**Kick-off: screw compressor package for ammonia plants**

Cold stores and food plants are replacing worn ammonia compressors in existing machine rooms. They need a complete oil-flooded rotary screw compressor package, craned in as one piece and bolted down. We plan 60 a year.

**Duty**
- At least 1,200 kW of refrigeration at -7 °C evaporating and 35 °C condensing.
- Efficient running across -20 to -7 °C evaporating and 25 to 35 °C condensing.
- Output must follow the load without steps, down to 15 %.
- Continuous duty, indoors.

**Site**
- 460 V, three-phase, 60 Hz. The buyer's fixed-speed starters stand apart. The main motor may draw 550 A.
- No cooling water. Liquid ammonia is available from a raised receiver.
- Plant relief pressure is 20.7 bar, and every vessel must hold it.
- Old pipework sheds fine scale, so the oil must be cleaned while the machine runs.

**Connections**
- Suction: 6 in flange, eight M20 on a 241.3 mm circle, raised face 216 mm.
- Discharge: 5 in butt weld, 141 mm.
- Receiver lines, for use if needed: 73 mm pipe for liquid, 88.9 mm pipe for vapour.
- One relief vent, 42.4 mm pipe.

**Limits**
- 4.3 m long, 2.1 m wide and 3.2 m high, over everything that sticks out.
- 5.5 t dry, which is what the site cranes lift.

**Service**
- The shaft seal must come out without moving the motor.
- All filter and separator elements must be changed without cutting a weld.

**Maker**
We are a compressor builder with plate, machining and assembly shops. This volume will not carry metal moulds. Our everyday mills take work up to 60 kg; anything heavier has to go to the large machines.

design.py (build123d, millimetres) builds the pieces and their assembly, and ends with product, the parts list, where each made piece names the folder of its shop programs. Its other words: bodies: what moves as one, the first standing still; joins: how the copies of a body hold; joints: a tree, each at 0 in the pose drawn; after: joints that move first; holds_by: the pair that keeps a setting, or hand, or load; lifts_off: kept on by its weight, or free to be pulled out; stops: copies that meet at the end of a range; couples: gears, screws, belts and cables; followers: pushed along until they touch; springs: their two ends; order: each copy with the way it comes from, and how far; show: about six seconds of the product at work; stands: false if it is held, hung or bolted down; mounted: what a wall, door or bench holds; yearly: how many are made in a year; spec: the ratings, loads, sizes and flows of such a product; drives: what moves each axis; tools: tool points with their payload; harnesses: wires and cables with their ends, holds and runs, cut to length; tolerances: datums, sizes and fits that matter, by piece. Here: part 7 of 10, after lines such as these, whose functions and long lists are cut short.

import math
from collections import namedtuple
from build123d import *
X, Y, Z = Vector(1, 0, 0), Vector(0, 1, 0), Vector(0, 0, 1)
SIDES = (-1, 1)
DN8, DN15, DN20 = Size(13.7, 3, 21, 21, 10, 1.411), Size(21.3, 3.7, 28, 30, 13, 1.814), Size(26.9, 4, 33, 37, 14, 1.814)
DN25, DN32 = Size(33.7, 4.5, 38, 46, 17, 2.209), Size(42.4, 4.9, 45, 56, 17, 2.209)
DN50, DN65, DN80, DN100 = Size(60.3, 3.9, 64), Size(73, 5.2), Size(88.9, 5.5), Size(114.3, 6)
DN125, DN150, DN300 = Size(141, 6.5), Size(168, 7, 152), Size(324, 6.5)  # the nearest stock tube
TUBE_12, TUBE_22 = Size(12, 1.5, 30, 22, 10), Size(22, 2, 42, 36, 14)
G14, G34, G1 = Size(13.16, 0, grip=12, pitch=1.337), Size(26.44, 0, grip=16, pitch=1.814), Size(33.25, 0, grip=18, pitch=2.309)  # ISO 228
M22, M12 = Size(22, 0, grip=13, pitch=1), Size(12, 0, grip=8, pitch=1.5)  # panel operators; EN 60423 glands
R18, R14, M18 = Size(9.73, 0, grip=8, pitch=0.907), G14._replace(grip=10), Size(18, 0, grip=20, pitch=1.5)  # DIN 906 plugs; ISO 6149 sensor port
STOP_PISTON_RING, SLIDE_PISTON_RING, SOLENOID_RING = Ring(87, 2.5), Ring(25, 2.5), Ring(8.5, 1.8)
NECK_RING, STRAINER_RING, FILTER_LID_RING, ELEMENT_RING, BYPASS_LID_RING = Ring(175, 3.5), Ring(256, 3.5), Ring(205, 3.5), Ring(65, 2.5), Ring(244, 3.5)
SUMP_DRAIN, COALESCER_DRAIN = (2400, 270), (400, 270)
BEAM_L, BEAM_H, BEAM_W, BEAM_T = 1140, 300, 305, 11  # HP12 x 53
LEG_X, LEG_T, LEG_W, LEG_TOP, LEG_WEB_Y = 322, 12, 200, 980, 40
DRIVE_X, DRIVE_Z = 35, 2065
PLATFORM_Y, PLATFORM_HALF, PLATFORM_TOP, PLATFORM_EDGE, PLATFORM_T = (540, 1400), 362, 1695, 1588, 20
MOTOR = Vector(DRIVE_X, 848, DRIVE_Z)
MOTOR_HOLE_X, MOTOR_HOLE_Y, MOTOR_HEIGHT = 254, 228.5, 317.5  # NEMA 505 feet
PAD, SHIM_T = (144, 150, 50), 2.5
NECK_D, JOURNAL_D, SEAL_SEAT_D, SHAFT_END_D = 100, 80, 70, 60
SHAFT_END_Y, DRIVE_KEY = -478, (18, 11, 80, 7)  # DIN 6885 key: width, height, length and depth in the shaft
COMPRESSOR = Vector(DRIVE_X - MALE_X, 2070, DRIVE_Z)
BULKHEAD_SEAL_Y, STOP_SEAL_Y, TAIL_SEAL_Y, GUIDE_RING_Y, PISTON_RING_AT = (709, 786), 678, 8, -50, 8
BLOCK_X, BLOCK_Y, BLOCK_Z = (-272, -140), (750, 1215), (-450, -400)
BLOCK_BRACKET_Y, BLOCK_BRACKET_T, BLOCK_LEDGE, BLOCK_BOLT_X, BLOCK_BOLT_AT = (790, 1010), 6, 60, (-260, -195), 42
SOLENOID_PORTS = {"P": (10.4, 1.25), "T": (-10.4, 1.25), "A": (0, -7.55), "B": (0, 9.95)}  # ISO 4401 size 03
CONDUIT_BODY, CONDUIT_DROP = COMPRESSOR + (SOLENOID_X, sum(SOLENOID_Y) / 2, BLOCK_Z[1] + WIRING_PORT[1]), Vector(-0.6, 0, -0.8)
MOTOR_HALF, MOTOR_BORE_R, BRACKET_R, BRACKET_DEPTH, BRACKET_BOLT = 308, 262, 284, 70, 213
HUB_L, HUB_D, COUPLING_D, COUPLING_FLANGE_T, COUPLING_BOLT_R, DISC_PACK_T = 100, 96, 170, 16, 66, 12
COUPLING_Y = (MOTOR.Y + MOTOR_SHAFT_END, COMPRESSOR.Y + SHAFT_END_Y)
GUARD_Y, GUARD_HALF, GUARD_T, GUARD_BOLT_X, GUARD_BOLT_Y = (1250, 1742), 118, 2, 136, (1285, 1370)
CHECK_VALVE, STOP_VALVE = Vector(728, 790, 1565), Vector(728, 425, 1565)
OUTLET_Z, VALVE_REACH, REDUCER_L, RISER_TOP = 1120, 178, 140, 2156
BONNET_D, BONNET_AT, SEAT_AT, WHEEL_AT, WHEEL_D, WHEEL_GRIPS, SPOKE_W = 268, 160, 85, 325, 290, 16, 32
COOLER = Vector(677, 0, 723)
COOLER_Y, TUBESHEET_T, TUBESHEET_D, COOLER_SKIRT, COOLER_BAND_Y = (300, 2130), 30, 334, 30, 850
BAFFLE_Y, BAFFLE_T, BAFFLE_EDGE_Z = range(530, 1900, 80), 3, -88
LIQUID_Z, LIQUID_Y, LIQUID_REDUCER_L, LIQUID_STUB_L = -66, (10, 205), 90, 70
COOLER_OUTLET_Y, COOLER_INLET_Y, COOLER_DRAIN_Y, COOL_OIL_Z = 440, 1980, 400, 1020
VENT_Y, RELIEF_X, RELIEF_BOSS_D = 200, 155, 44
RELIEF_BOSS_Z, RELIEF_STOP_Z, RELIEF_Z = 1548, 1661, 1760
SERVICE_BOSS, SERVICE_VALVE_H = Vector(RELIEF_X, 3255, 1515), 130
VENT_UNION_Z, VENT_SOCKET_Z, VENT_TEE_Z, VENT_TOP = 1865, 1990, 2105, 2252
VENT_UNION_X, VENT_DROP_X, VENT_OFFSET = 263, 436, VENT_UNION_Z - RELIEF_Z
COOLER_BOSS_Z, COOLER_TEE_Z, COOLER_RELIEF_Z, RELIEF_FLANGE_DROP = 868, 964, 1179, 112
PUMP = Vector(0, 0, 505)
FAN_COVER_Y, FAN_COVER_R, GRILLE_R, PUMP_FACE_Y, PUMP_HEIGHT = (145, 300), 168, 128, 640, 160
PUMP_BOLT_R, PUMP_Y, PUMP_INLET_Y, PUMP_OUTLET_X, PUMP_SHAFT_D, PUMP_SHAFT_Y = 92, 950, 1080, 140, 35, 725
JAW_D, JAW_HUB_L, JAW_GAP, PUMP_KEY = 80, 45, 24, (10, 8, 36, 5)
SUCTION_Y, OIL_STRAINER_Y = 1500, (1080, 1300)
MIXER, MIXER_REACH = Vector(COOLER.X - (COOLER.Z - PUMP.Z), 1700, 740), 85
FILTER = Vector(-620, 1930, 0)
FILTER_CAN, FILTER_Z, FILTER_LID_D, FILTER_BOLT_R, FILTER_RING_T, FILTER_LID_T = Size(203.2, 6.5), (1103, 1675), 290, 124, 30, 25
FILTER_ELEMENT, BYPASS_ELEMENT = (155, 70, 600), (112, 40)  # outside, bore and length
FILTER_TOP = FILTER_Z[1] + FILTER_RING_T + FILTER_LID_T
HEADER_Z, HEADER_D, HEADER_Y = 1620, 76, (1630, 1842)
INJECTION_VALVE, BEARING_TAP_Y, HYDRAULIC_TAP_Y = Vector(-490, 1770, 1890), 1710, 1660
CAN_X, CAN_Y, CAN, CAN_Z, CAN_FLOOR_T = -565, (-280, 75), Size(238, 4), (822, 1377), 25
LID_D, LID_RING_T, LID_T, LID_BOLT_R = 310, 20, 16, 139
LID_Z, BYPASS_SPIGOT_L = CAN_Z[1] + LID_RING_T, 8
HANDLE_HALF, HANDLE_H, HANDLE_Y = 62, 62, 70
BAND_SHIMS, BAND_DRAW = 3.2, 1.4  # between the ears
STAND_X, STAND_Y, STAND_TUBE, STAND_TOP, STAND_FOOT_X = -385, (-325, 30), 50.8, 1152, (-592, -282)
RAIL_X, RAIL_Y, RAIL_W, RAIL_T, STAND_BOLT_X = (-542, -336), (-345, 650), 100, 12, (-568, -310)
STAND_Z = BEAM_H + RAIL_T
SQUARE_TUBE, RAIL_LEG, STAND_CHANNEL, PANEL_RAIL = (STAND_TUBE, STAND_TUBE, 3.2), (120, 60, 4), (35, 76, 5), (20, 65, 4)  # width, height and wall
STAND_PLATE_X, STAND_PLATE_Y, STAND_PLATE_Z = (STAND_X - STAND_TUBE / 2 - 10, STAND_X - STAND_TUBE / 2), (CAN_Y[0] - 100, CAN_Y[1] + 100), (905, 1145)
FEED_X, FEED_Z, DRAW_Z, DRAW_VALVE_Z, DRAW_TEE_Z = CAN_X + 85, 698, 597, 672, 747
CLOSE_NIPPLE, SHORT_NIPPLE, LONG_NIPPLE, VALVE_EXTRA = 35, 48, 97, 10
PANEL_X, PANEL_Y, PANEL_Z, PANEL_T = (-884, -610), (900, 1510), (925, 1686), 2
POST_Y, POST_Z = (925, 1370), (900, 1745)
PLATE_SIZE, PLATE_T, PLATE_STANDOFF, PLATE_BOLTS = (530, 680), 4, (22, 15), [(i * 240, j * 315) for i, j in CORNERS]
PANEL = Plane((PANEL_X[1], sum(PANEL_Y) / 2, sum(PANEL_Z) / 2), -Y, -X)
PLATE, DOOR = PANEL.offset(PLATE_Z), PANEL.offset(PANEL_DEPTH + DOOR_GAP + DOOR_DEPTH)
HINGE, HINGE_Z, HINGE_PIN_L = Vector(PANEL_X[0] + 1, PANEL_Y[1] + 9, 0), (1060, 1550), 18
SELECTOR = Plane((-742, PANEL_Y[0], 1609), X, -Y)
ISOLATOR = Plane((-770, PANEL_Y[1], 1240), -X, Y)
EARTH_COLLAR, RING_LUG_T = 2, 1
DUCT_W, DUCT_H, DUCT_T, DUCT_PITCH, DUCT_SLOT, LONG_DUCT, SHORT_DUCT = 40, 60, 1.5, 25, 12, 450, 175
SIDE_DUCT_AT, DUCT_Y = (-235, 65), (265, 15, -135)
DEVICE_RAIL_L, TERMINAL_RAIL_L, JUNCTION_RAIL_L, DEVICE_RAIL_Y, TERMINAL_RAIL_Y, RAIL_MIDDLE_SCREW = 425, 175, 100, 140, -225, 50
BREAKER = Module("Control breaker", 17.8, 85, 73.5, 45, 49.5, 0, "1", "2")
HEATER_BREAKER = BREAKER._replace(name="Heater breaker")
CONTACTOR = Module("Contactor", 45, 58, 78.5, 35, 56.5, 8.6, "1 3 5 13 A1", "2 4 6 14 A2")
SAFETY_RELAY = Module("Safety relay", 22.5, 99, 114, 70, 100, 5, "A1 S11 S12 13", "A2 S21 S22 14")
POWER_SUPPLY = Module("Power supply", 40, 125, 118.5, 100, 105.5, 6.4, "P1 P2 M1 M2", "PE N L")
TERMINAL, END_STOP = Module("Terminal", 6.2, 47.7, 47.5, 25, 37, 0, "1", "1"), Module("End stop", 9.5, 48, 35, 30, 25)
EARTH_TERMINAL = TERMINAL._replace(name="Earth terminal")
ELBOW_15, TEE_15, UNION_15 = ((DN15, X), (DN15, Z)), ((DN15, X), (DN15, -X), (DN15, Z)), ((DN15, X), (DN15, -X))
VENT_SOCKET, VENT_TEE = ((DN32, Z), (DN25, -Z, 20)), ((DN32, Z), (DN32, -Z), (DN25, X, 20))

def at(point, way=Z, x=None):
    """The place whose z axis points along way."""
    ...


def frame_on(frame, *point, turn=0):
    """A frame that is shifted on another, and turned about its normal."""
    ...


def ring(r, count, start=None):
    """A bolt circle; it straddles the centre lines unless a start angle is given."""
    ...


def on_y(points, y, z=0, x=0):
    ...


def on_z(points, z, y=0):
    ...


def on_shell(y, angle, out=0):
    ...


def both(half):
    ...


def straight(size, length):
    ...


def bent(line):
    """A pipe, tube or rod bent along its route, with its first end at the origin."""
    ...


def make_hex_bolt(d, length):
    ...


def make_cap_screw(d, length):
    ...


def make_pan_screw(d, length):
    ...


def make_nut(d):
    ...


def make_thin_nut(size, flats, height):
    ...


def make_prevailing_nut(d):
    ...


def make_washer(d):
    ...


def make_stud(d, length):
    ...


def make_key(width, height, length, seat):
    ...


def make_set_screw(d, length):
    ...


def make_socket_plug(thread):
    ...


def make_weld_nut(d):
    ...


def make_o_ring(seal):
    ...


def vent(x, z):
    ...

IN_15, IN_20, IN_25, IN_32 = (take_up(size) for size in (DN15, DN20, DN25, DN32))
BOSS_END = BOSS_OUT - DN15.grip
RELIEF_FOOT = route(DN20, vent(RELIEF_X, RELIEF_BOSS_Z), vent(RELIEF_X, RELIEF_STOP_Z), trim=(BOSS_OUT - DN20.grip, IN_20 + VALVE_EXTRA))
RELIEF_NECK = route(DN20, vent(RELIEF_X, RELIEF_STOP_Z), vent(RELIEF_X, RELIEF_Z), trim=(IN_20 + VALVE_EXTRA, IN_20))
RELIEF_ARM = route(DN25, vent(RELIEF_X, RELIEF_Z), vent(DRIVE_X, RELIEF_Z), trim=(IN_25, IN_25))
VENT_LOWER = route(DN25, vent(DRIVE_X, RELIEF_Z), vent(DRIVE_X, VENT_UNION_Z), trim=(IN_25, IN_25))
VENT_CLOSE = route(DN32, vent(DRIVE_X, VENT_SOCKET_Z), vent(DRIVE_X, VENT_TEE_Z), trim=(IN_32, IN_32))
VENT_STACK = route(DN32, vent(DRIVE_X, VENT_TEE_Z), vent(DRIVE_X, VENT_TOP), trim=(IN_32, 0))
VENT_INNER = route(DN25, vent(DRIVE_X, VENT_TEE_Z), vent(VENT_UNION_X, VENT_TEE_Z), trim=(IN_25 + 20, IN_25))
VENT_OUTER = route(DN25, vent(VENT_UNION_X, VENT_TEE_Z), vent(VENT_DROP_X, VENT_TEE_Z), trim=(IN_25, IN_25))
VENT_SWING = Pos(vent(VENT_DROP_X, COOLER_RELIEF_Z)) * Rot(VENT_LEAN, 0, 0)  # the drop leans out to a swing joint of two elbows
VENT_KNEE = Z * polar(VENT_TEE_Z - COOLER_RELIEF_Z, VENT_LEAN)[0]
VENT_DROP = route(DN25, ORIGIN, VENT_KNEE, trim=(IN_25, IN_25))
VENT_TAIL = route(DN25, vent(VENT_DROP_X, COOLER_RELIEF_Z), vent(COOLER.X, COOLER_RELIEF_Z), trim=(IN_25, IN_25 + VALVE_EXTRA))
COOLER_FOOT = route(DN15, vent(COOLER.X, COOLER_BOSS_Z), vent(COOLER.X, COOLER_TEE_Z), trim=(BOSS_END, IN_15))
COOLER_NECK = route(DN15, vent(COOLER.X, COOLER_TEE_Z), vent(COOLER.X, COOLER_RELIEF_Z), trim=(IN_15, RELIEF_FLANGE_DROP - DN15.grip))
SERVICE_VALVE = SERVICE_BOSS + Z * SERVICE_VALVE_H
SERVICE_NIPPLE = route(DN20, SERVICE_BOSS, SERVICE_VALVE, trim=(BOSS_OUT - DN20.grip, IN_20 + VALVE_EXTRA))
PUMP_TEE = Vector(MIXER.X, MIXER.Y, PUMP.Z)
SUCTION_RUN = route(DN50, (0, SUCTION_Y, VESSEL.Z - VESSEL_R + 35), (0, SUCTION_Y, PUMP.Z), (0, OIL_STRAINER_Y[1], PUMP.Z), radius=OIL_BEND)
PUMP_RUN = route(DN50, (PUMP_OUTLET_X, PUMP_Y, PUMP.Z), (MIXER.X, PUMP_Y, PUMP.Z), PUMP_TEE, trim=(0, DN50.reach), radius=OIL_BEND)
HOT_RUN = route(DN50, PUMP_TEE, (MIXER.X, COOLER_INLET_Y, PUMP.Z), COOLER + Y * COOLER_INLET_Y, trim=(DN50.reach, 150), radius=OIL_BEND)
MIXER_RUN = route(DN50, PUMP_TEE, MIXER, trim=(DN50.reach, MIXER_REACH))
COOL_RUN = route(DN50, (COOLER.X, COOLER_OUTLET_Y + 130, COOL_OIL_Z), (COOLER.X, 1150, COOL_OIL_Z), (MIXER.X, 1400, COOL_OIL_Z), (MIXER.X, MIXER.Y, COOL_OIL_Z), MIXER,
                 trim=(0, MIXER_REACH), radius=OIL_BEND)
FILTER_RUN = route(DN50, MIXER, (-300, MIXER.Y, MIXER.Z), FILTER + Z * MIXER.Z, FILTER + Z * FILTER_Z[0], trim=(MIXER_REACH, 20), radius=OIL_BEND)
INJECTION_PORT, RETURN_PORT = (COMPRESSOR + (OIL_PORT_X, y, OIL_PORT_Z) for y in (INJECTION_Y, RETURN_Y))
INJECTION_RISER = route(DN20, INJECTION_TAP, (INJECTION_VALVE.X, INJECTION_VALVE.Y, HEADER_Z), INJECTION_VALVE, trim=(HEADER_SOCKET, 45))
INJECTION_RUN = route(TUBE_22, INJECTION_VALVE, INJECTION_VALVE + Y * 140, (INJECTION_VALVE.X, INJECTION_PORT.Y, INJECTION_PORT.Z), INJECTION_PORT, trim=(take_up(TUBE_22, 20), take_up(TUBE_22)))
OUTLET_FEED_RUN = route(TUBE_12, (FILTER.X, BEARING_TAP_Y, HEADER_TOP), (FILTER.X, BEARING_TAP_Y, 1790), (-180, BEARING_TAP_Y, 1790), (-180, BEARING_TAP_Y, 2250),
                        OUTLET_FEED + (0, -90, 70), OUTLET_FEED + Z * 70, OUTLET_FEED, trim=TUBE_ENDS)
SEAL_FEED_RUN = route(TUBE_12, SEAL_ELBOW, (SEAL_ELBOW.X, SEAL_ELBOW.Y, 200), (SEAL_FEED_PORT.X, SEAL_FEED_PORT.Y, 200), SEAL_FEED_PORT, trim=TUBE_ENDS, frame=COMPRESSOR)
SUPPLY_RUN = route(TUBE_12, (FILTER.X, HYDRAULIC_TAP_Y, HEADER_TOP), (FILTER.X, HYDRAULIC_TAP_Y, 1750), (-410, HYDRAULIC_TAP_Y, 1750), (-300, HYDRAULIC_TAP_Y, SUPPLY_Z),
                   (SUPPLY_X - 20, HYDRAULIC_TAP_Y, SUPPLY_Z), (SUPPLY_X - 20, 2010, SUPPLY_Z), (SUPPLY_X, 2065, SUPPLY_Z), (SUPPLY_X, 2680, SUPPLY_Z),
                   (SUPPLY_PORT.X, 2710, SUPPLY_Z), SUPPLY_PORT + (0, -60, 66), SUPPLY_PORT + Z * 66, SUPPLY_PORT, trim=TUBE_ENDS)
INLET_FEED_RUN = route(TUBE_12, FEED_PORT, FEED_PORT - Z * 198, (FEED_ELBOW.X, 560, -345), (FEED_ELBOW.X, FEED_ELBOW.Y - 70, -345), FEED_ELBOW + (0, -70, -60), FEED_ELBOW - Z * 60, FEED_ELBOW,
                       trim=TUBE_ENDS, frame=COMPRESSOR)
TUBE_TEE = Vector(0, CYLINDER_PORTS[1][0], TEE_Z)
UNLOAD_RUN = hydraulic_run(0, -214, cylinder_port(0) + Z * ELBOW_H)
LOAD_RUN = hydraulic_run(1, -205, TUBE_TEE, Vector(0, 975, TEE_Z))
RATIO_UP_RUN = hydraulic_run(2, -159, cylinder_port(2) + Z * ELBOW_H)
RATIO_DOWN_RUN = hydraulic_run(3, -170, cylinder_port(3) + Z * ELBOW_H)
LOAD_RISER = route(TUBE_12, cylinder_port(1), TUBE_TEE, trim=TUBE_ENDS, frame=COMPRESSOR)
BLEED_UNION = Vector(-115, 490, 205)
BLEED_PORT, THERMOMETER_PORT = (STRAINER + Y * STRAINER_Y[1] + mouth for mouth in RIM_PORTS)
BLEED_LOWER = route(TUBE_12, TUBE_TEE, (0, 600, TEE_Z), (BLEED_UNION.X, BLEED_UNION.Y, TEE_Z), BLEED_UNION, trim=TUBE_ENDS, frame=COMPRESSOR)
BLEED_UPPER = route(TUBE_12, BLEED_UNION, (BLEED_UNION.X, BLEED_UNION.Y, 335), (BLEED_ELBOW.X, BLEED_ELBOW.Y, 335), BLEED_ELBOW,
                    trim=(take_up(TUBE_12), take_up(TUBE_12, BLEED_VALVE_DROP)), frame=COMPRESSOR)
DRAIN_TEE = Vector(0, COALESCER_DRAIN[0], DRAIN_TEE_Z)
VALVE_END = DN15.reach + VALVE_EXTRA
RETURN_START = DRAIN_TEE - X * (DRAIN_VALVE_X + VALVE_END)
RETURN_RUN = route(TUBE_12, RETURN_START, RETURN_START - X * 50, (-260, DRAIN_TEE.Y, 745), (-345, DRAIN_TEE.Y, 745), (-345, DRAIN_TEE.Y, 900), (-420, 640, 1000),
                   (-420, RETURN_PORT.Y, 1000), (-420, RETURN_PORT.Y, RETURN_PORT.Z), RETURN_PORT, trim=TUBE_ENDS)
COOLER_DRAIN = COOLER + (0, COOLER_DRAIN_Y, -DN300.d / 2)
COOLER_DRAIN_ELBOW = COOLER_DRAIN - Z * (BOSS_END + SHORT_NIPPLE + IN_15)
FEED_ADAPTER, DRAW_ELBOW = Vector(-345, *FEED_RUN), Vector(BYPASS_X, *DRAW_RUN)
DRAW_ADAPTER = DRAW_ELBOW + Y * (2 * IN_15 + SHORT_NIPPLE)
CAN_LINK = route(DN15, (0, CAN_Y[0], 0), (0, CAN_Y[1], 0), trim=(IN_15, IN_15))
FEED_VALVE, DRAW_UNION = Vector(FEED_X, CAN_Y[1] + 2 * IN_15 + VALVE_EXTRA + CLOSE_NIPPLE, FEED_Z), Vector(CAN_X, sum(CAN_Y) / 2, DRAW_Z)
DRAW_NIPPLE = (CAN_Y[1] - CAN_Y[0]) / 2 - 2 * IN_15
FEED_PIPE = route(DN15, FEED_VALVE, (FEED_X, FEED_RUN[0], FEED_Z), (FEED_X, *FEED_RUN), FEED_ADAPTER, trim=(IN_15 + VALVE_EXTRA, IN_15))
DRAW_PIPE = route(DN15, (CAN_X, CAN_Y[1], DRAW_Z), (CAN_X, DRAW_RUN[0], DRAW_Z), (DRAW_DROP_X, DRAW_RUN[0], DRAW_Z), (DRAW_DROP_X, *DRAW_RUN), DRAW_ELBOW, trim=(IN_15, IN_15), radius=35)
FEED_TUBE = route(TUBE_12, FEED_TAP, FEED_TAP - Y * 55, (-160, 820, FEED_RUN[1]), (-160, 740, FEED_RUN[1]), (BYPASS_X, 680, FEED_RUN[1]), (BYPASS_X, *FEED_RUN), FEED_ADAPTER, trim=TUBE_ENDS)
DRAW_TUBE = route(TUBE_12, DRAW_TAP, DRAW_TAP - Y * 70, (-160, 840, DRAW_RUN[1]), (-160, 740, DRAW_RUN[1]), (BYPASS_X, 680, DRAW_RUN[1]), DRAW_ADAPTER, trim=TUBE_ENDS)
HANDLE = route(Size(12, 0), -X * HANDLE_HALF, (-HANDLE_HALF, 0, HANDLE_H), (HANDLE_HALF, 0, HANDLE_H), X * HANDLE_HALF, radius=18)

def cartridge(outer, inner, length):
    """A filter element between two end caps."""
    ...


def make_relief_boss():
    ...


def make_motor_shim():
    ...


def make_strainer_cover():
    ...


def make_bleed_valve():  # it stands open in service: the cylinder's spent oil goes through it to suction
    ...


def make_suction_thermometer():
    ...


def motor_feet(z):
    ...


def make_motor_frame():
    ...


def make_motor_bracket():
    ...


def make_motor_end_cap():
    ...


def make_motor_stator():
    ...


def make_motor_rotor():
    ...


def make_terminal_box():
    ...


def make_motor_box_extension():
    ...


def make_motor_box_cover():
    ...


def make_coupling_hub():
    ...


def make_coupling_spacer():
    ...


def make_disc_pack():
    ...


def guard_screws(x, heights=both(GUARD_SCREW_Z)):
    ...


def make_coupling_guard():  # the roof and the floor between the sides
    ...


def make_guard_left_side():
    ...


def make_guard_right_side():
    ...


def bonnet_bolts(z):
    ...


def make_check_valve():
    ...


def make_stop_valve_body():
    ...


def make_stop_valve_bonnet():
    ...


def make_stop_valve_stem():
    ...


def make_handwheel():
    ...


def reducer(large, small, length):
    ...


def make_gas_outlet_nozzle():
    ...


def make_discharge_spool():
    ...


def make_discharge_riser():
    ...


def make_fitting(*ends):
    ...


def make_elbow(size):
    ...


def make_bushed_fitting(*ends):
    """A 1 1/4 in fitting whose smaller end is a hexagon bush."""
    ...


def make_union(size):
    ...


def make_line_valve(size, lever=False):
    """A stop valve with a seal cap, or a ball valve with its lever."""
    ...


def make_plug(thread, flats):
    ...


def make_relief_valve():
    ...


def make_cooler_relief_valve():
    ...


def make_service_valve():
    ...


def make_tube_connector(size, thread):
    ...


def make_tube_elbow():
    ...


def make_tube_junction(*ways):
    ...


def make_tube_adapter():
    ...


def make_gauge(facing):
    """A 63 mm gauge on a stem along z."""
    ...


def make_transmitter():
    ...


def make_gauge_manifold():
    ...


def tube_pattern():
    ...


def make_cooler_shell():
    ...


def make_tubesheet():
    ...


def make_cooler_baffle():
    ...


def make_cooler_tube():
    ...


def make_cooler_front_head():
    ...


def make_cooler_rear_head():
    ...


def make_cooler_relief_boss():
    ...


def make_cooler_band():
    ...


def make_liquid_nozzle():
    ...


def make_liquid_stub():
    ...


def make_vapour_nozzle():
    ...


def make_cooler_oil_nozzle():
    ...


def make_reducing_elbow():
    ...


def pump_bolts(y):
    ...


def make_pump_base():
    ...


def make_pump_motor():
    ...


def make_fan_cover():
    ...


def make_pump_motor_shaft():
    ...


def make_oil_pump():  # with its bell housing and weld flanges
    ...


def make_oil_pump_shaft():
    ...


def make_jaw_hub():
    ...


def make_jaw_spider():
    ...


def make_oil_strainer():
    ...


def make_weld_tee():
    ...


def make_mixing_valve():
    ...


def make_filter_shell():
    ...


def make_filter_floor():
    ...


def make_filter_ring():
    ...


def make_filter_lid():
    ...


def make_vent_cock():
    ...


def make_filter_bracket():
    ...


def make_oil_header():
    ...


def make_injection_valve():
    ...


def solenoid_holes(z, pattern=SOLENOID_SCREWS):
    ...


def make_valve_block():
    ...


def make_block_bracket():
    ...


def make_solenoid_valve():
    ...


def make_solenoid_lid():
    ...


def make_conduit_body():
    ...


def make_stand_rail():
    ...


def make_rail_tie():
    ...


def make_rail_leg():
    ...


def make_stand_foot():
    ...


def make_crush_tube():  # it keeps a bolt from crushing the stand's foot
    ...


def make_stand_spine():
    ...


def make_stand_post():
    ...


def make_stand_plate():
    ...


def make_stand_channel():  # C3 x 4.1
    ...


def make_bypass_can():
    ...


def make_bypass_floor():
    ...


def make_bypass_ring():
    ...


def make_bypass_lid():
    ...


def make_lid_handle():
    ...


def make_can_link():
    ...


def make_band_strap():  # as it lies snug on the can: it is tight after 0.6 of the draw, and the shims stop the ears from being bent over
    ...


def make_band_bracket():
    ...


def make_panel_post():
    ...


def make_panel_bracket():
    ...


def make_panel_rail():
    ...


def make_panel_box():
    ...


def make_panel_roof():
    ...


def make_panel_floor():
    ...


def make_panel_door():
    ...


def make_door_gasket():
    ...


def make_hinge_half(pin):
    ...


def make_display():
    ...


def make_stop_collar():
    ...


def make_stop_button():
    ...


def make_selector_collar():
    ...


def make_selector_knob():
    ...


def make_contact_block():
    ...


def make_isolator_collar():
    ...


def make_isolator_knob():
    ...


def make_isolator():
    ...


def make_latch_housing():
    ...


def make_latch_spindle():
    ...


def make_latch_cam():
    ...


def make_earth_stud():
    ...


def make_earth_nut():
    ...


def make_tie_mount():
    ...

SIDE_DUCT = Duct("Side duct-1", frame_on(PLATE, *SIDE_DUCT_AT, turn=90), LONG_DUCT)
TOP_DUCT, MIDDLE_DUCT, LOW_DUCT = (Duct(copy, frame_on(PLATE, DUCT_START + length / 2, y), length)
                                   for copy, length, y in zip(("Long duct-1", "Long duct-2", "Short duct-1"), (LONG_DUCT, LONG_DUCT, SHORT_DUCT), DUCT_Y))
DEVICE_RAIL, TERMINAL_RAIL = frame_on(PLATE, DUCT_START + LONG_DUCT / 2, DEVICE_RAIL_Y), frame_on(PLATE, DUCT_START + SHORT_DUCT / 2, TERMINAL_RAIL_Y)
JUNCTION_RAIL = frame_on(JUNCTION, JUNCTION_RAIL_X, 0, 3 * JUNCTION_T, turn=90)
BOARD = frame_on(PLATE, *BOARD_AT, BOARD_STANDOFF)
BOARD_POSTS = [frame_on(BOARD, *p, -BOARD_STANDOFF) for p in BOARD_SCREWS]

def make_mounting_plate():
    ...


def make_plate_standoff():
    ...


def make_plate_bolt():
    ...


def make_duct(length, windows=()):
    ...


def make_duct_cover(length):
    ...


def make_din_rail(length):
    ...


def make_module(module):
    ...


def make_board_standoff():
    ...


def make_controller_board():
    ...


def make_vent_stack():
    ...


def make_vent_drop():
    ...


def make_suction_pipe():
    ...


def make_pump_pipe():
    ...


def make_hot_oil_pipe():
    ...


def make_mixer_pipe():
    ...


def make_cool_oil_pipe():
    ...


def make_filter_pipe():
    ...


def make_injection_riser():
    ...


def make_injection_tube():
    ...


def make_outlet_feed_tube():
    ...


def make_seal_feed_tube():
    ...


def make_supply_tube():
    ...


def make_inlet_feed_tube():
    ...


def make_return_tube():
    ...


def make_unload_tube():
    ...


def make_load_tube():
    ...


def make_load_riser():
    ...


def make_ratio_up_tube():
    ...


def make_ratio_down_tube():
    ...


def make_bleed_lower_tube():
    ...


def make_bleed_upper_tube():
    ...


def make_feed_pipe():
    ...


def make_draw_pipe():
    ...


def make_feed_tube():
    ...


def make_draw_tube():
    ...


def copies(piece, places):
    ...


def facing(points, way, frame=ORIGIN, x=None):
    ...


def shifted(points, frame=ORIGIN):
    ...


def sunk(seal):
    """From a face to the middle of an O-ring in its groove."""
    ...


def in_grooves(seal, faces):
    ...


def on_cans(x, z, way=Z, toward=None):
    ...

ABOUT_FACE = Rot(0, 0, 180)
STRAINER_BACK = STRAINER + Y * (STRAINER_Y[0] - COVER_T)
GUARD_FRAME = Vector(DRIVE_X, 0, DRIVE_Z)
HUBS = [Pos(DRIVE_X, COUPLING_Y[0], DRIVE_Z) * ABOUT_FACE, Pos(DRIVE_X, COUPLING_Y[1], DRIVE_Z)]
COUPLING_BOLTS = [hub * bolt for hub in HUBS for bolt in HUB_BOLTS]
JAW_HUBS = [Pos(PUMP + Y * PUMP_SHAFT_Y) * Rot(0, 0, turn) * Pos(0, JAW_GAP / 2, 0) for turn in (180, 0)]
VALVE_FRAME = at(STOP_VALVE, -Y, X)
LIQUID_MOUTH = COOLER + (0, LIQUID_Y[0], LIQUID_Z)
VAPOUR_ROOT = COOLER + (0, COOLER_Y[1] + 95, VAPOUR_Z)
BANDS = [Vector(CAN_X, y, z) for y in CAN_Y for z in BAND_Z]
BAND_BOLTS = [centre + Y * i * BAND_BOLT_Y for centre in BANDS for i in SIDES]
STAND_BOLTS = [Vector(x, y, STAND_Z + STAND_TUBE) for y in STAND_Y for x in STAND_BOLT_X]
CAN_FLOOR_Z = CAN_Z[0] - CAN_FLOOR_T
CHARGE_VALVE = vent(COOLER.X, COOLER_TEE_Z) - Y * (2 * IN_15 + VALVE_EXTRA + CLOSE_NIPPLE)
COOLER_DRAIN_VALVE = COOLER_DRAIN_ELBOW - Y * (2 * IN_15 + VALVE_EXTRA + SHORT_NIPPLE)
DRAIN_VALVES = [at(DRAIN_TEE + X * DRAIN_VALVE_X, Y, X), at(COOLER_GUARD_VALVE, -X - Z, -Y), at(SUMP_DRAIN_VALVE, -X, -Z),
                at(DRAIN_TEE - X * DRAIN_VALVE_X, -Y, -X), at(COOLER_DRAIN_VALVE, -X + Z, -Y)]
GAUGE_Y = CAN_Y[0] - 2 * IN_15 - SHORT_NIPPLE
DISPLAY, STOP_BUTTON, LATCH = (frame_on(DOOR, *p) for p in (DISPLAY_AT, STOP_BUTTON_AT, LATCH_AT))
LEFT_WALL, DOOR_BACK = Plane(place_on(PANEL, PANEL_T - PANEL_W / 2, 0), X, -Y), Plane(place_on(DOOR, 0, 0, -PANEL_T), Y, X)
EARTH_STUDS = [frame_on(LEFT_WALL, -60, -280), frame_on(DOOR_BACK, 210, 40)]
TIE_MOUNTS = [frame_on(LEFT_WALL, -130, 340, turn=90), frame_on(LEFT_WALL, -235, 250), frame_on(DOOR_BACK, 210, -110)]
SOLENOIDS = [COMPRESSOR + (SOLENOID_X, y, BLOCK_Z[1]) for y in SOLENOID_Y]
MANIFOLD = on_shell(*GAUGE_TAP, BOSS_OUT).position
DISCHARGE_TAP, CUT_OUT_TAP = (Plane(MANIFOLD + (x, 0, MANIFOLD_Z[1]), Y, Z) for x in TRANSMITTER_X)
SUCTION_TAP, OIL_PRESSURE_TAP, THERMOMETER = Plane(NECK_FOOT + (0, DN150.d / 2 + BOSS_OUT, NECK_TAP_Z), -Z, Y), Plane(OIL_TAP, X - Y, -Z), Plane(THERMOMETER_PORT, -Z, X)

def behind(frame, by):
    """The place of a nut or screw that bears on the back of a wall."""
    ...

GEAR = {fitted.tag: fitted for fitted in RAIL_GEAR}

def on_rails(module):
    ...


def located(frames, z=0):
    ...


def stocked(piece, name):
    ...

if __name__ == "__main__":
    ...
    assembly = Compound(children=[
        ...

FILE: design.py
        at(STRAINER_BACK, -Y) * sunk(STRAINER_RING) * make_o_ring(STRAINER_RING),  # Strainer O-ring-1
        at(BLEED_PORT, -X, -Z) * make_bleed_valve(),  # Bleed valve-1
        THERMOMETER.location * make_suction_thermometer(),  # Suction thermometer-1
        at(STRAINER_BACK, -Y, X) * make_strainer_cover(),  # Strainer cover-1

        Pos(MOTOR) * make_motor_frame(),  # Motor frame-1
        *copies(make_motor_bracket(), [Pos(MOTOR) * Rot(0, 0, turn) * Pos(0, -MOTOR_HALF, 0) for turn in (0, 180)]),  # Motor bracket
        Pos(MOTOR - Y * (MOTOR_HALF + BRACKET_DEPTH + 28)) * make_motor_end_cap(),  # Motor end cap-1
        Pos(MOTOR) * make_motor_stator(),  # Motor stator-1
        Pos(MOTOR) * make_terminal_box(),  # Motor terminal box-1
        Pos(MOTOR) * make_motor_box_extension(),  # Motor box extension-1
        Pos(MOTOR) * make_motor_box_cover(),  # Motor box cover-1
        Pos(MOTOR) * make_motor_rotor(),  # Motor rotor-1
        *copies(make_motor_shim(), shifted(motor_feet(-MOTOR_HEIGHT - SHIM_T), MOTOR)),  # Motor shim
        *copies(make_stud(20, 130), shifted(motor_feet(90 - MOTOR_HEIGHT), MOTOR)),  # Motor stud
        *copies(make_key(*DRIVE_KEY), [hub * Pos(0, HUB_L / 2, SHAFT_END_D / 2) for hub in HUBS]),  # Drive key
        *copies(make_coupling_hub(), HUBS),  # Coupling hub
        *copies(make_set_screw(8, 12), [hub * Pos(0, HUB_L / 2, SHAFT_END_D / 2 + DRIVE_KEY[1] - DRIVE_KEY[3] + 12) for hub in HUBS]),  # Hub set screw
        *copies(make_disc_pack(), [hub * Pos(0, -DISC_PACK_T, 0) for hub in HUBS]),  # Disc pack
        Pos(DRIVE_X, COUPLING_Y[0] + DISC_PACK_T, DRIVE_Z) * make_coupling_spacer(),  # Coupling spacer-1
        *copies(make_hex_bolt(12, 45), COUPLING_BOLTS),  # Coupling bolt
        *stocked(make_prevailing_nut(12), "Hex nut"),  # Hex nut
        *copies(make_coupling_guard(), [Pos(GUARD_FRAME) * Rot(0, turn, 0) for turn in (0, 180)]),  # Coupling guard
        Pos(GUARD_FRAME) * make_guard_left_side(),  # Guard left side-1
        Pos(GUARD_FRAME) * make_guard_right_side(),  # Guard right side-1
        *copies(make_weld_nut(6), [nut for i in SIDES for nut in facing(guard_screws(i * (GUARD_HALF - 2 * GUARD_T)), X * -i, GUARD_FRAME)]),  # Guard nut
        *stocked(make_hex_bolt(6, 12), "Hex screw"),  # Hex screw
        *copies(make_hex_bolt(8, 16), shifted([(DRIVE_X + i * GUARD_BOLT_X, y, PLATFORM_TOP + GUARD_T) for i in SIDES for y in GUARD_BOLT_Y])),  # Guard bolt

        at((CHECK_VALVE.X - DN150.reach, CHECK_VALVE.Y, OUTLET_Z), -X) * make_gas_outlet_nozzle(),  # Gas outlet nozzle-1
        at(CHECK_VALVE - Z * VALVE_REACH, -Z) * make_discharge_spool(),  # Discharge spool-1
        Pos(CHECK_VALVE) * make_check_valve(),  # Check valve-1
        VALVE_FRAME * make_stop_valve_body(),  # Stop valve body-1
        *copies(make_hex_bolt(16, 40), [VALVE_FRAME * Pos(p) for p in bonnet_bolts(BONNET_AT + 22)]),  # Bonnet bolt
        VALVE_FRAME * make_stop_valve_bonnet(),  # Stop valve bonnet-1
        VALVE_FRAME * make_stop_valve_stem(),  # Stop valve stem-1
        VALVE_FRAME * Pos(0, 0, WHEEL_AT) * make_handwheel(),  # Handwheel-1
        VALVE_FRAME * Pos(0, 0, WHEEL_AT + 13) * make_washer(16),  # Handwheel washer-1
        VALVE_FRAME * Pos(0, 0, WHEEL_AT + 16) * make_nut(16),  # Handwheel nut-1
        Pos(STOP_VALVE + Z * VALVE_REACH) * reducer(DN150, DN125, REDUCER_L),  # Discharge reducer-1
        Pos(STOP_VALVE + Z * (VALVE_REACH + REDUCER_L)) * make_discharge_riser(),  # Discharge riser-1

        Pos(COOLER) * make_cooler_shell(),  # Cooler shell-1
        at(COOLER + Y * COOLER_BAND_Y, Y) * make_cooler_band(),  # Cooler band-1
        *copies(make_tubesheet(), shifted([Y * (COOLER_Y[0] - TUBESHEET_T), Y * COOLER_Y[1]], COOLER)),  # Tubesheet
        *copies(make_cooler_baffle(), [Pos(COOLER + Y * y) * Rot(0, 180 * k, 0) for k, y in enumerate(BAFFLE_Y)]),  # Cooler baffle
        *copies(make_cooler_tube(), facing(on_y(tube_pattern(), COOLER_Y[0] - TUBESHEET_T), Y, COOLER)),  # Cooler tube
        Pos(COOLER + Y * (COOLER_Y[0] - TUBESHEET_T)) * make_cooler_front_head(),  # Cooler front head-1
        Pos(COOLER + Y * (COOLER_Y[1] + TUBESHEET_T)) * make_cooler_rear_head(),  # Cooler rear head-1
        at(LIQUID_MOUTH, Y) * make_liquid_nozzle(),  # Liquid nozzle-1
        at(LIQUID_MOUTH, -Y) * reducer(DN100, DN65, LIQUID_REDUCER_L),  # Liquid reducer-1
        at(LIQUID_MOUTH - Y * LIQUID_REDUCER_L, -Y) * make_liquid_stub(),  # Liquid stub-1
        at(VAPOUR_ROOT, Y) * make_vapour_nozzle(),  # Vapour nozzle-1
        at((COOLER.X, COOLER_OUTLET_Y, COOL_OIL_Z - 80), -Z) * make_cooler_oil_nozzle(),  # Cooler oil nozzle-1
        Pos(COOLER.X, COOLER_OUTLET_Y, COOL_OIL_Z) * make_reducing_elbow(),  # Reducing elbow-1

        *copies(make_relief_boss(), shifted([vent(RELIEF_X, RELIEF_BOSS_Z), SERVICE_BOSS])),  # Relief boss
        Pos(SERVICE_NIPPLE.start) * bent(SERVICE_NIPPLE),  # Service nipple-1
        Pos(SERVICE_VALVE) * make_service_valve(),  # Service valve-1
        at(SERVICE_VALVE - Y * VALVE_END, -Y, Z - X * 0.5) * make_gauge(X),  # Discharge gauge-1
        Pos(RELIEF_FOOT.start) * bent(RELIEF_FOOT),  # Relief foot nipple-1
        at(vent(RELIEF_X, RELIEF_STOP_Z), -Y, Z) * make_line_valve(DN20),  # Relief stop valve-1
        Pos(RELIEF_NECK.start) * bent(RELIEF_NECK),  # Relief neck nipple-1
        Pos(vent(RELIEF_X, RELIEF_Z)) * make_relief_valve(),  # Relief valve-1
        Pos(RELIEF_ARM.start) * bent(RELIEF_ARM),  # Relief arm nipple-1
        *copies(make_elbow(DN25), [Pos(vent(DRIVE_X, RELIEF_Z)), VENT_SWING * at(VENT_KNEE + Y * VENT_OFFSET, -Y, -X), VENT_SWING, VENT_SWING * at(VENT_KNEE, -Z, Y)]),  # Vent elbow
        *stocked(bent(VENT_LOWER), "Union nipple"),  # Union nipple
        *copies(make_union(DN25), [at(vent(DRIVE_X, VENT_UNION_Z), Y, Z), Pos(vent(VENT_UNION_X, VENT_TEE_Z))]),  # Vent union
        Pos(vent(DRIVE_X, VENT_SOCKET_Z)) * make_bushed_fitting(*VENT_SOCKET),  # Vent socket-1
        Pos(VENT_CLOSE.start) * bent(VENT_CLOSE),  # Vent close nipple-1
        Pos(vent(DRIVE_X, VENT_TEE_Z)) * make_bushed_fitting(*VENT_TEE),  # Vent tee-1
        Pos(VENT_STACK.start) * make_vent_stack(),  # Vent stack-1
        Pos(VENT_INNER.start) * bent(VENT_INNER),  # Vent inner nipple-1
        Pos(VENT_OUTER.start) * bent(VENT_OUTER),  # Vent outer nipple-1
        VENT_SWING * Pos(VENT_DROP.start) * make_vent_drop(),  # Vent drop-1
        Pos(VENT_TAIL.start) * bent(VENT_TAIL),  # Vent tail nipple-1
        Pos(vent(COOLER.X, COOLER_BOSS_Z)) * make_cooler_relief_boss(),  # Cooler relief boss-1
        Pos(COOLER_FOOT.start) * bent(COOLER_FOOT),  # Cooler foot nipple-1
        Pos(COOLER_NECK.start) * bent(COOLER_NECK),  # Cooler neck nipple-1
        Pos(vent(COOLER.X, COOLER_RELIEF_Z)) * make_cooler_relief_valve(),  # Cooler relief valve-1
        *copies(make_line_valve(DN15, lever=True), [at(CHARGE_VALVE, X, -Y), at(FEED_VALVE, Z, Y)]),  # Charge valve

        *copies(straight(DN15, LONG_NIPPLE), [on_shell(*COALESCER_DRAIN, BOSS_END), *(at(DRAIN_TEE + way * IN_15, way) for way in (X, -X))]),  # Drain long nipple
        *copies(straight(DN15, SHORT_NIPPLE), [on_shell(*SUMP_DRAIN, BOSS_END), at(COOLER_DRAIN_ELBOW - Y * IN_15, -Y),
                                               at(COOLER_DRAIN - Z * BOSS_END, -Z), at(COOLER_DRAIN_VALVE - Y * (IN_15 + VALVE_EXTRA), -Y)]),  # Drain short nipple
        Pos(DRAIN_TEE) * make_fitting(*TEE_15),  # Drain tee-1
        *copies(make_elbow(DN15), [at(COOLER_DRAIN_ELBOW, Z, -Y), at(DRAW_ELBOW, Y, -X)]),  # Drain elbow
        *copies(make_line_valve(DN15), DRAIN_VALVES),  # Drain valve
        *copies(make_plug(DN15, 22), [valve * at(X * VALVE_END, X) for valve in [*DRAIN_VALVES[:3], at(CHARGE_VALVE, X, -Y)]]),  # Drain plug
        Pos(MANIFOLD) * make_gauge_manifold(),  # Gauge manifold-1
        CUT_OUT_TAP.location * make_transmitter(),  # Pressure switch-1
        SUCTION_TAP.location * make_transmitter(),  # Suction transmitter-1
        *copies(make_transmitter(), located([DISCHARGE_TAP, OIL_PRESSURE_TAP])),  # Pressure transmitter

        Pos(PUMP - Z * PUMP_HEIGHT) * make_pump_base(),  # Pump base-1
        Pos(PUMP) * make_pump_motor(),  # Pump motor-1
        Pos(PUMP) * make_fan_cover(),  # Fan cover-1

        JAW_HUBS[0] * make_pump_motor_shaft(),  # Pump motor shaft-1
        Pos(PUMP) * make_oil_pump(),  # Oil pump-1
        JAW_HUBS[1] * make_oil_pump_shaft(),  # Oil pump shaft-1
        *copies(make_key(*PUMP_KEY), [hub * Pos(0, JAW_HUB_L / 2, PUMP_SHAFT_D / 2) for hub in JAW_HUBS]),  # Pump key
        *copies(make_jaw_hub(), JAW_HUBS),  # Jaw hub
        Pos(PUMP + Y * PUMP_SHAFT_Y) * make_jaw_spider(),  # Jaw spider-1
        *copies(make_hex_bolt(12, 35), facing(pump_bolts(PUMP_FACE_Y + 16), Y, PUMP)),  # Pump bolt
        Pos(PUMP + Y * sum(OIL_STRAINER_Y) / 2) * make_oil_strainer(),  # Oil strainer-1
        Pos(SUCTION_RUN.start) * make_suction_pipe(),  # Suction pipe-1
        Pos(PUMP_RUN.start) * make_pump_pipe(),  # Pump pipe-1
        Pos(PUMP_TEE) * make_weld_tee(),  # Weld tee-1
        Pos(HOT_RUN.start) * make_hot_oil_pipe(),  # Hot oil pipe-1
        Pos(MIXER_RUN.start) * make_mixer_pipe(),  # Mixer pipe-1
        Pos(MIXER) * make_mixing_valve(),  # Mixing valve-1
        Pos(COOL_RUN.start) * make_cool_oil_pipe(),  # Cool oil pipe-1
        Pos(FILTER_RUN.start) * make_filter_pipe(),  # Filter pipe-1
        Pos(0, FILTER.Y - LEG_T / 2, 0) * make_filter_bracket(),  # Filter bracket-1
        Pos(FILTER + Z * FILTER_Z[0]) * make_filter_shell(),  # Filter shell-1
        Pos(FILTER + Z * FILTER_Z[0]) * make_filter_floor(),  # Filter floor-1
        Pos(FILTER + Z * FILTER_Z[1]) * make_filter_ring(),  # Filter ring-1
        Pos(FILTER + Z * FILTER_Z[0]) * cartridge(*FILTER_ELEMENT),  # Filter element-1
        Pos(FILTER + Z * (FILTER_Z[1] + FILTER_RING_T)) * make_filter_lid(),  # Filter lid-1
        at(FILTER + Z * (FILTER_TOP - FILTER_LID_T), -Z) * sunk(FILTER_LID_RING) * make_o_ring(FILTER_LID_RING),  # Filter lid O-ring-1
        *copies(make_o_ring(ELEMENT_RING), shifted([Z * (FILTER_Z[0] + PISTON_RING_AT), Z * (FILTER_TOP - FILTER_LID_T - PISTON_RING_AT)], FILTER)),  # Element O-ring
        *stocked(make_hex_bolt(16, 45), "Filter bolt"),  # Filter bolt
        Pos(FILTER + Z * FILTER_TOP) * make_vent_cock(),  # Vent cock-1
        Pos(FILTER.X, 0, HEADER_Z) * make_oil_header(),  # Oil header-1
        Pos(INJECTION_RISER.start) * make_injection_riser(),  # Injection riser-1
        Pos(INJECTION_VALVE) * make_injection_valve(),  # Injection valve-1
        Pos(INJECTION_RUN.start) * make_injection_tube(),  # Injection tube-1
        at(INJECTION_PORT, -X) * make_tube_connector(TUBE_22, G34),  # Injection connector-1
        Pos(OUTLET_FEED_RUN.start) * make_outlet_feed_tube(),  # Outlet feed tube-1
        Pos(SEAL_FEED_RUN.start) * make_seal_feed_tube(),  # Seal feed tube-1
        Pos(SUPPLY_RUN.start) * make_supply_tube(),  # Supply tube-1
        Pos(INLET_FEED_RUN.start) * make_inlet_feed_tube(),  # Inlet feed tube-1
        Pos(RETURN_RUN.start) * make_return_tube(),  # Return tube-1
        at(RETURN_START, -X) * make_tube_connector(TUBE_12, DN15),  # Return connector-1

        *copies(make_block_bracket(), shifted([Y * y for y in BLOCK_BRACKET_Y], COMPRESSOR)),  # Block bracket
        Pos(COMPRESSOR) * make_valve_block(),  # Valve block-1
        *stocked(make_socket_plug(R18), "Taper plug"),  # Taper plug
        *stocked(make_tube_connector(TUBE_12, G14), "Tube connector"),  # Tube connector
        *copies(make_solenoid_valve(), shifted(SOLENOIDS)),  # Solenoid valve
        *copies(make_solenoid_lid(), shifted(SOLENOIDS)),  # Solenoid lid
        *copies(make_o_ring(SOLENOID_RING), in_grooves(SOLENOID_RING, shifted(solenoid_holes(BLOCK_Z[1], SOLENOID_PORTS.values()), COMPRESSOR))),  # Solenoid O-ring
        *copies(make_cap_screw(5, 50), shifted(solenoid_holes(BLOCK_Z[1] + 40), COMPRESSOR)),  # Solenoid screw
        Pos(CONDUIT_BODY) * make_conduit_body(),  # Conduit body-1
        *stocked(make_tube_elbow(), "Tube elbow"),  # Tube elbow
        Pos(UNLOAD_RUN.start) * make_unload_tube(),  # Unload tube-1
        Pos(LOAD_RUN.start) * make_load_tube(),  # Load tube-1
        Pos(LOAD_RISER.start) * make_load_riser(),  # Load riser-1
        Pos(RATIO_UP_RUN.start) * make_ratio_up_tube(),  # Ratio up tube-1
        Pos(RATIO_DOWN_RUN.start) * make_ratio_down_tube(),  # Ratio down tube-1
        Pos(COMPRESSOR + TUBE_TEE) * make_tube_junction(Y, -Y, -Z),  # Tube tee-1
        Pos(BLEED_LOWER.start) * make_bleed_lower_tube(),  # Bleed lower tube-1
        Pos(COMPRESSOR + BLEED_UNION) * make_tube_junction(Z, -Z),  # Bleed union-1
        Pos(BLEED_UPPER.start) * make_bleed_upper_tube(),  # Bleed upper tube-1

        *copies(make_stand_rail(), [Pos(x, 0, BEAM_H + RAIL_T / 2) * Rot(0, turn, 0) for x, turn in zip(RAIL_X, (0, 180))]),  # Stand rail
        Pos(0, RAIL_Y[0] + 32, BEAM_H) * make_rail_tie(),  # Rail tie-1
        Pos(-417, RAIL_Y[0] + 62, 0) * make_rail_leg(),  # Rail leg-1
        *copies(make_stand_foot(), facing([(STAND_FOOT_X[0], y, STAND_Z + STAND_TUBE / 2) for y in STAND_Y], X, x=Z)),  # Stand foot
        *copies(make_crush_tube(), facing(STAND_BOLTS, -Z, Z * -SQUARE_TUBE[2])),  # Crush tube
        at((STAND_X, STAND_Y[0] + STAND_TUBE / 2, STAND_Z + STAND_TUBE / 2), Y, X) * make_stand_spine(),  # Stand spine-1
        *copies(make_stand_post(), shifted([(STAND_X, y, STAND_Z + STAND_TUBE) for y in STAND_Y])),  # Stand post
        Pos(STAND_PLATE_X[0], 0, 0) * make_stand_plate(),  # Stand plate-1
        Pos(STAND_X + STAND_TUBE / 2, STAND_Y[0] - STAND_TUBE / 2, 998) * make_stand_channel(),  # Stand channel-1
        *copies(make_washer(12), shifted(STAND_BOLTS)),  # Stand washer
        *copies(make_hex_bolt(12, 70), shifted(STAND_BOLTS, Z * 2.5)),  # Stand bolt
        *copies(make_bypass_can(), on_cans(CAN_X, CAN_Z[0])),  # Bypass can
        *copies(make_bypass_floor(), shifted([(CAN_X, y, CAN_FLOOR_Z) for y in CAN_Y])),  # Bypass floor
        *copies(make_bypass_ring(), on_cans(CAN_X, CAN_Z[1])),  # Bypass ring
        *copies(cartridge(*BYPASS_ELEMENT, LID_Z - CAN_Z[0]), on_cans(CAN_X, CAN_Z[0])),  # Bypass element
        *copies(make_bypass_lid(), on_cans(CAN_X, LID_Z)),  # Bypass lid
        *copies(make_o_ring(BYPASS_LID_RING), in_grooves(BYPASS_LID_RING, on_cans(CAN_X, LID_Z, -Z))),  # Bypass lid O-ring
        *copies(make_lid_handle(), shifted([(CAN_X, y + j * HANDLE_Y, LID_Z + LID_T) for y in CAN_Y for j in SIDES], HANDLE.start)),  # Lid handle
        *copies(make_hex_bolt(12, 35), [can * Pos(p) for can in on_cans(CAN_X, LID_Z + LID_T) for p in on_z(ring(LID_BOLT_R, 8), 0)]),  # Lid bolt
        *copies(make_band_bracket(), shifted(BANDS)),  # Band bracket
        *copies(make_band_strap(), shifted(BANDS)),  # Band strap
        *stocked(make_hex_bolt(8, 25), "Band bolt"),  # Band bolt
        *copies(make_washer(8), [place for way in (X, -X) for place in facing(BAND_BOLTS, way, X * BAND_DRAW / 2)]),  # Band shim
        *stocked(make_prevailing_nut(8), "Band nut"),  # Band nut
        *copies(straight(DN15, LONG_NIPPLE), on_cans(FEED_X, FEED_Z + IN_15)),  # Feed nipple
        *stocked(make_fitting(*TEE_15), "Pipe tee"),  # Pipe tee
        *stocked(straight(DN15, SHORT_NIPPLE), "Short nipple"),  # Short nipple
        *stocked(straight(DN15, CLOSE_NIPPLE), "Close nipple"),  # Close nipple
        *copies(make_line_valve(DN15, lever=True), on_cans(CAN_X, DRAW_VALVE_Z, Y, Z)),  # Draw valve
        Pos(CAN_LINK.start + (FEED_X, 0, FEED_Z)) * make_can_link(),  # Can link-1
        *copies(straight(DN15, DRAW_NIPPLE), [at(DRAW_UNION + way * IN_15, way) for way in both(Y)]),  # Draw nipple
        at(DRAW_UNION, Z, Y) * make_union(DN15),  # Draw union-1
        *copies(make_fitting(*UNION_15), facing([(FEED_X, GAUGE_Y, FEED_Z), (CAN_X, GAUGE_Y, DRAW_Z)], Z, x=Y)),  # Gauge socket
        at((FEED_X, GAUGE_Y - DN15.reach, FEED_Z), -Y, X) * make_gauge(Z),  # Feed gauge-1
        *copies(make_gauge(X), [at((CAN_X, GAUGE_Y - DN15.reach, DRAW_Z), -Y, Z), *facing([(CAN_X, y - DN15.reach, DRAW_TEE_Z) for y in CAN_Y], -Y, x=Z * 0.7 - X)]),  # Draw gauge
        Pos(FEED_PIPE.start) * make_feed_pipe(),  # Feed pipe-1
        Pos(DRAW_PIPE.start) * make_draw_pipe(),  # Draw pipe-1
        *copies(make_tube_adapter(), [at(FEED_ADAPTER, X), at(DRAW_ADAPTER, Y)]),  # Tube adapter
        Pos(FEED_TUBE.start) * make_feed_tube(),  # Feed tube-1
        Pos(DRAW_TUBE.start) * make_draw_tube(),  # Draw tube-1

        *copies(make_panel_bracket(), shifted([Y * (y - LEG_T / 2) for y in POST_Y])),  # Panel bracket
        *copies(make_panel_post(), shifted([(PANEL_X[1] + STAND_TUBE / 2, y, POST_Z[0]) for y in POST_Y])),  # Panel post
        Pos(PANEL_X[1] + STAND_TUBE, PANEL_Y[0] + 5, POST_Z[1] - 65) * make_panel_rail(),  # Panel rail-1
        PANEL.location * make_panel_box(),  # Panel box-1
        PANEL.location * ABOUT_FACE * make_panel_roof(),  # Panel roof-1
        PANEL.location * make_panel_floor(),  # Panel floor-1
        DOOR.location * make_panel_door(),  # Panel door-1
        DOOR_BACK.location * make_door_gasket(),  # Door gasket-1
        *copies(make_hinge_half(True), shifted([Z * z for z in HINGE_Z], HINGE)),  # Hinge pin half
        *copies(make_hinge_half(False), shifted([Z * z for z in HINGE_Z], HINGE)),  # Hinge cap half
        LATCH.location * make_latch_housing(),  # Latch housing-1
        LATCH.location * make_latch_spindle(),  # Latch spindle-1
        LATCH.location * make_latch_cam(),  # Latch cam-1
        DISPLAY.location * make_display(),  # Display-1
        *stocked(make_cap_screw(5, 10), "Door screw"),  # Door screw
        STOP_BUTTON.location * make_stop_collar(),  # Stop collar-1
        STOP_BUTTON.location * make_stop_button(),  # Stop button-1
        STOP_BUTTON.location * make_contact_block(),  # Stop contacts-1
        SELECTOR.location * make_selector_collar(),  # Selector collar-1
        SELECTOR.location * make_selector_knob(),  # Selector knob-1
        SELECTOR.location * make_contact_block(),  # Selector switch-1
        ISOLATOR.location * make_isolator_collar(),  # Isolator collar-1
        ISOLATOR.location * make_isolator_knob(),  # Isolator knob-1
        ISOLATOR.location * make_isolator(),  # Isolator-1
        *copies(make_thin_nut(M22, 26, 2.5), [behind(frame, PANEL_T) for frame in (LATCH, STOP_BUTTON, SELECTOR, ISOLATOR)]),  # Panel nut
        *copies(make_earth_stud(), located(EARTH_STUDS)),  # Earth stud
        *copies(make_earth_nut(), located(EARTH_STUDS, EARTH_COLLAR + RING_LUG_T)),  # Earth nut
        *copies(make_tie_mount(), located(TIE_MOUNTS)),  # Tie mount
        *copies(make_plate_standoff(), located(frame_on(PLATE, *p, -PLATE_T) for p in PLATE_BOLTS)),  # Plate standoff
        PLATE.location * make_mounting_plate(),  # Mounting plate-1
        *stocked(make_plate_bolt(), "Plate bolt"),  # Plate bolt
        SIDE_DUCT.frame.location * make_duct(LONG_DUCT, [y - SIDE_DUCT_AT[1] for y in DUCT_Y]),  # Side duct-1
        *copies(make_duct(LONG_DUCT), located([TOP_DUCT.frame, MIDDLE_DUCT.frame])),  # Long duct
        LOW_DUCT.frame.location * make_duct(SHORT_DUCT),  # Short duct-1
        *copies(make_duct_cover(LONG_DUCT), located([TOP_DUCT.frame, MIDDLE_DUCT.frame, SIDE_DUCT.frame])),  # Long duct cover
        LOW_DUCT.frame.location * make_duct_cover(SHORT_DUCT),  # Short duct cover-1
        *stocked(make_pan_screw(4, 8), "Pan screw"),  # Pan screw
        DEVICE_RAIL.location * make_din_rail(DEVICE_RAIL_L),  # Device rail-1
        TERMINAL_RAIL.location * make_din_rail(TERMINAL_RAIL_L),  # Terminal rail-1
        JUNCTION_RAIL.location * make_din_rail(JUNCTION_RAIL_L),  # Junction rail-1
        GEAR["F1"].frame.location * make_module(HEATER_BREAKER),  # Heater breaker-1
        *on_rails(BREAKER),  # Control breaker
        *on_rails(CONTACTOR),  # Contactor
        GEAR["K0"].frame.location * make_module(SAFETY_RELAY),  # Safety relay-1
        GEAR["G1"].frame.location * make_module(POWER_SUPPLY),  # Power supply-1
        *on_rails(TERMINAL),  # Terminal
        *on_rails(EARTH_TERMINAL),  # Earth terminal
        *on_rails(END_STOP),  # End stop
        *copies(make_board_standoff(), located(BOARD_POSTS)),  # Board standoff
        BOARD.location * make_controller_board(),  # Controller board-1
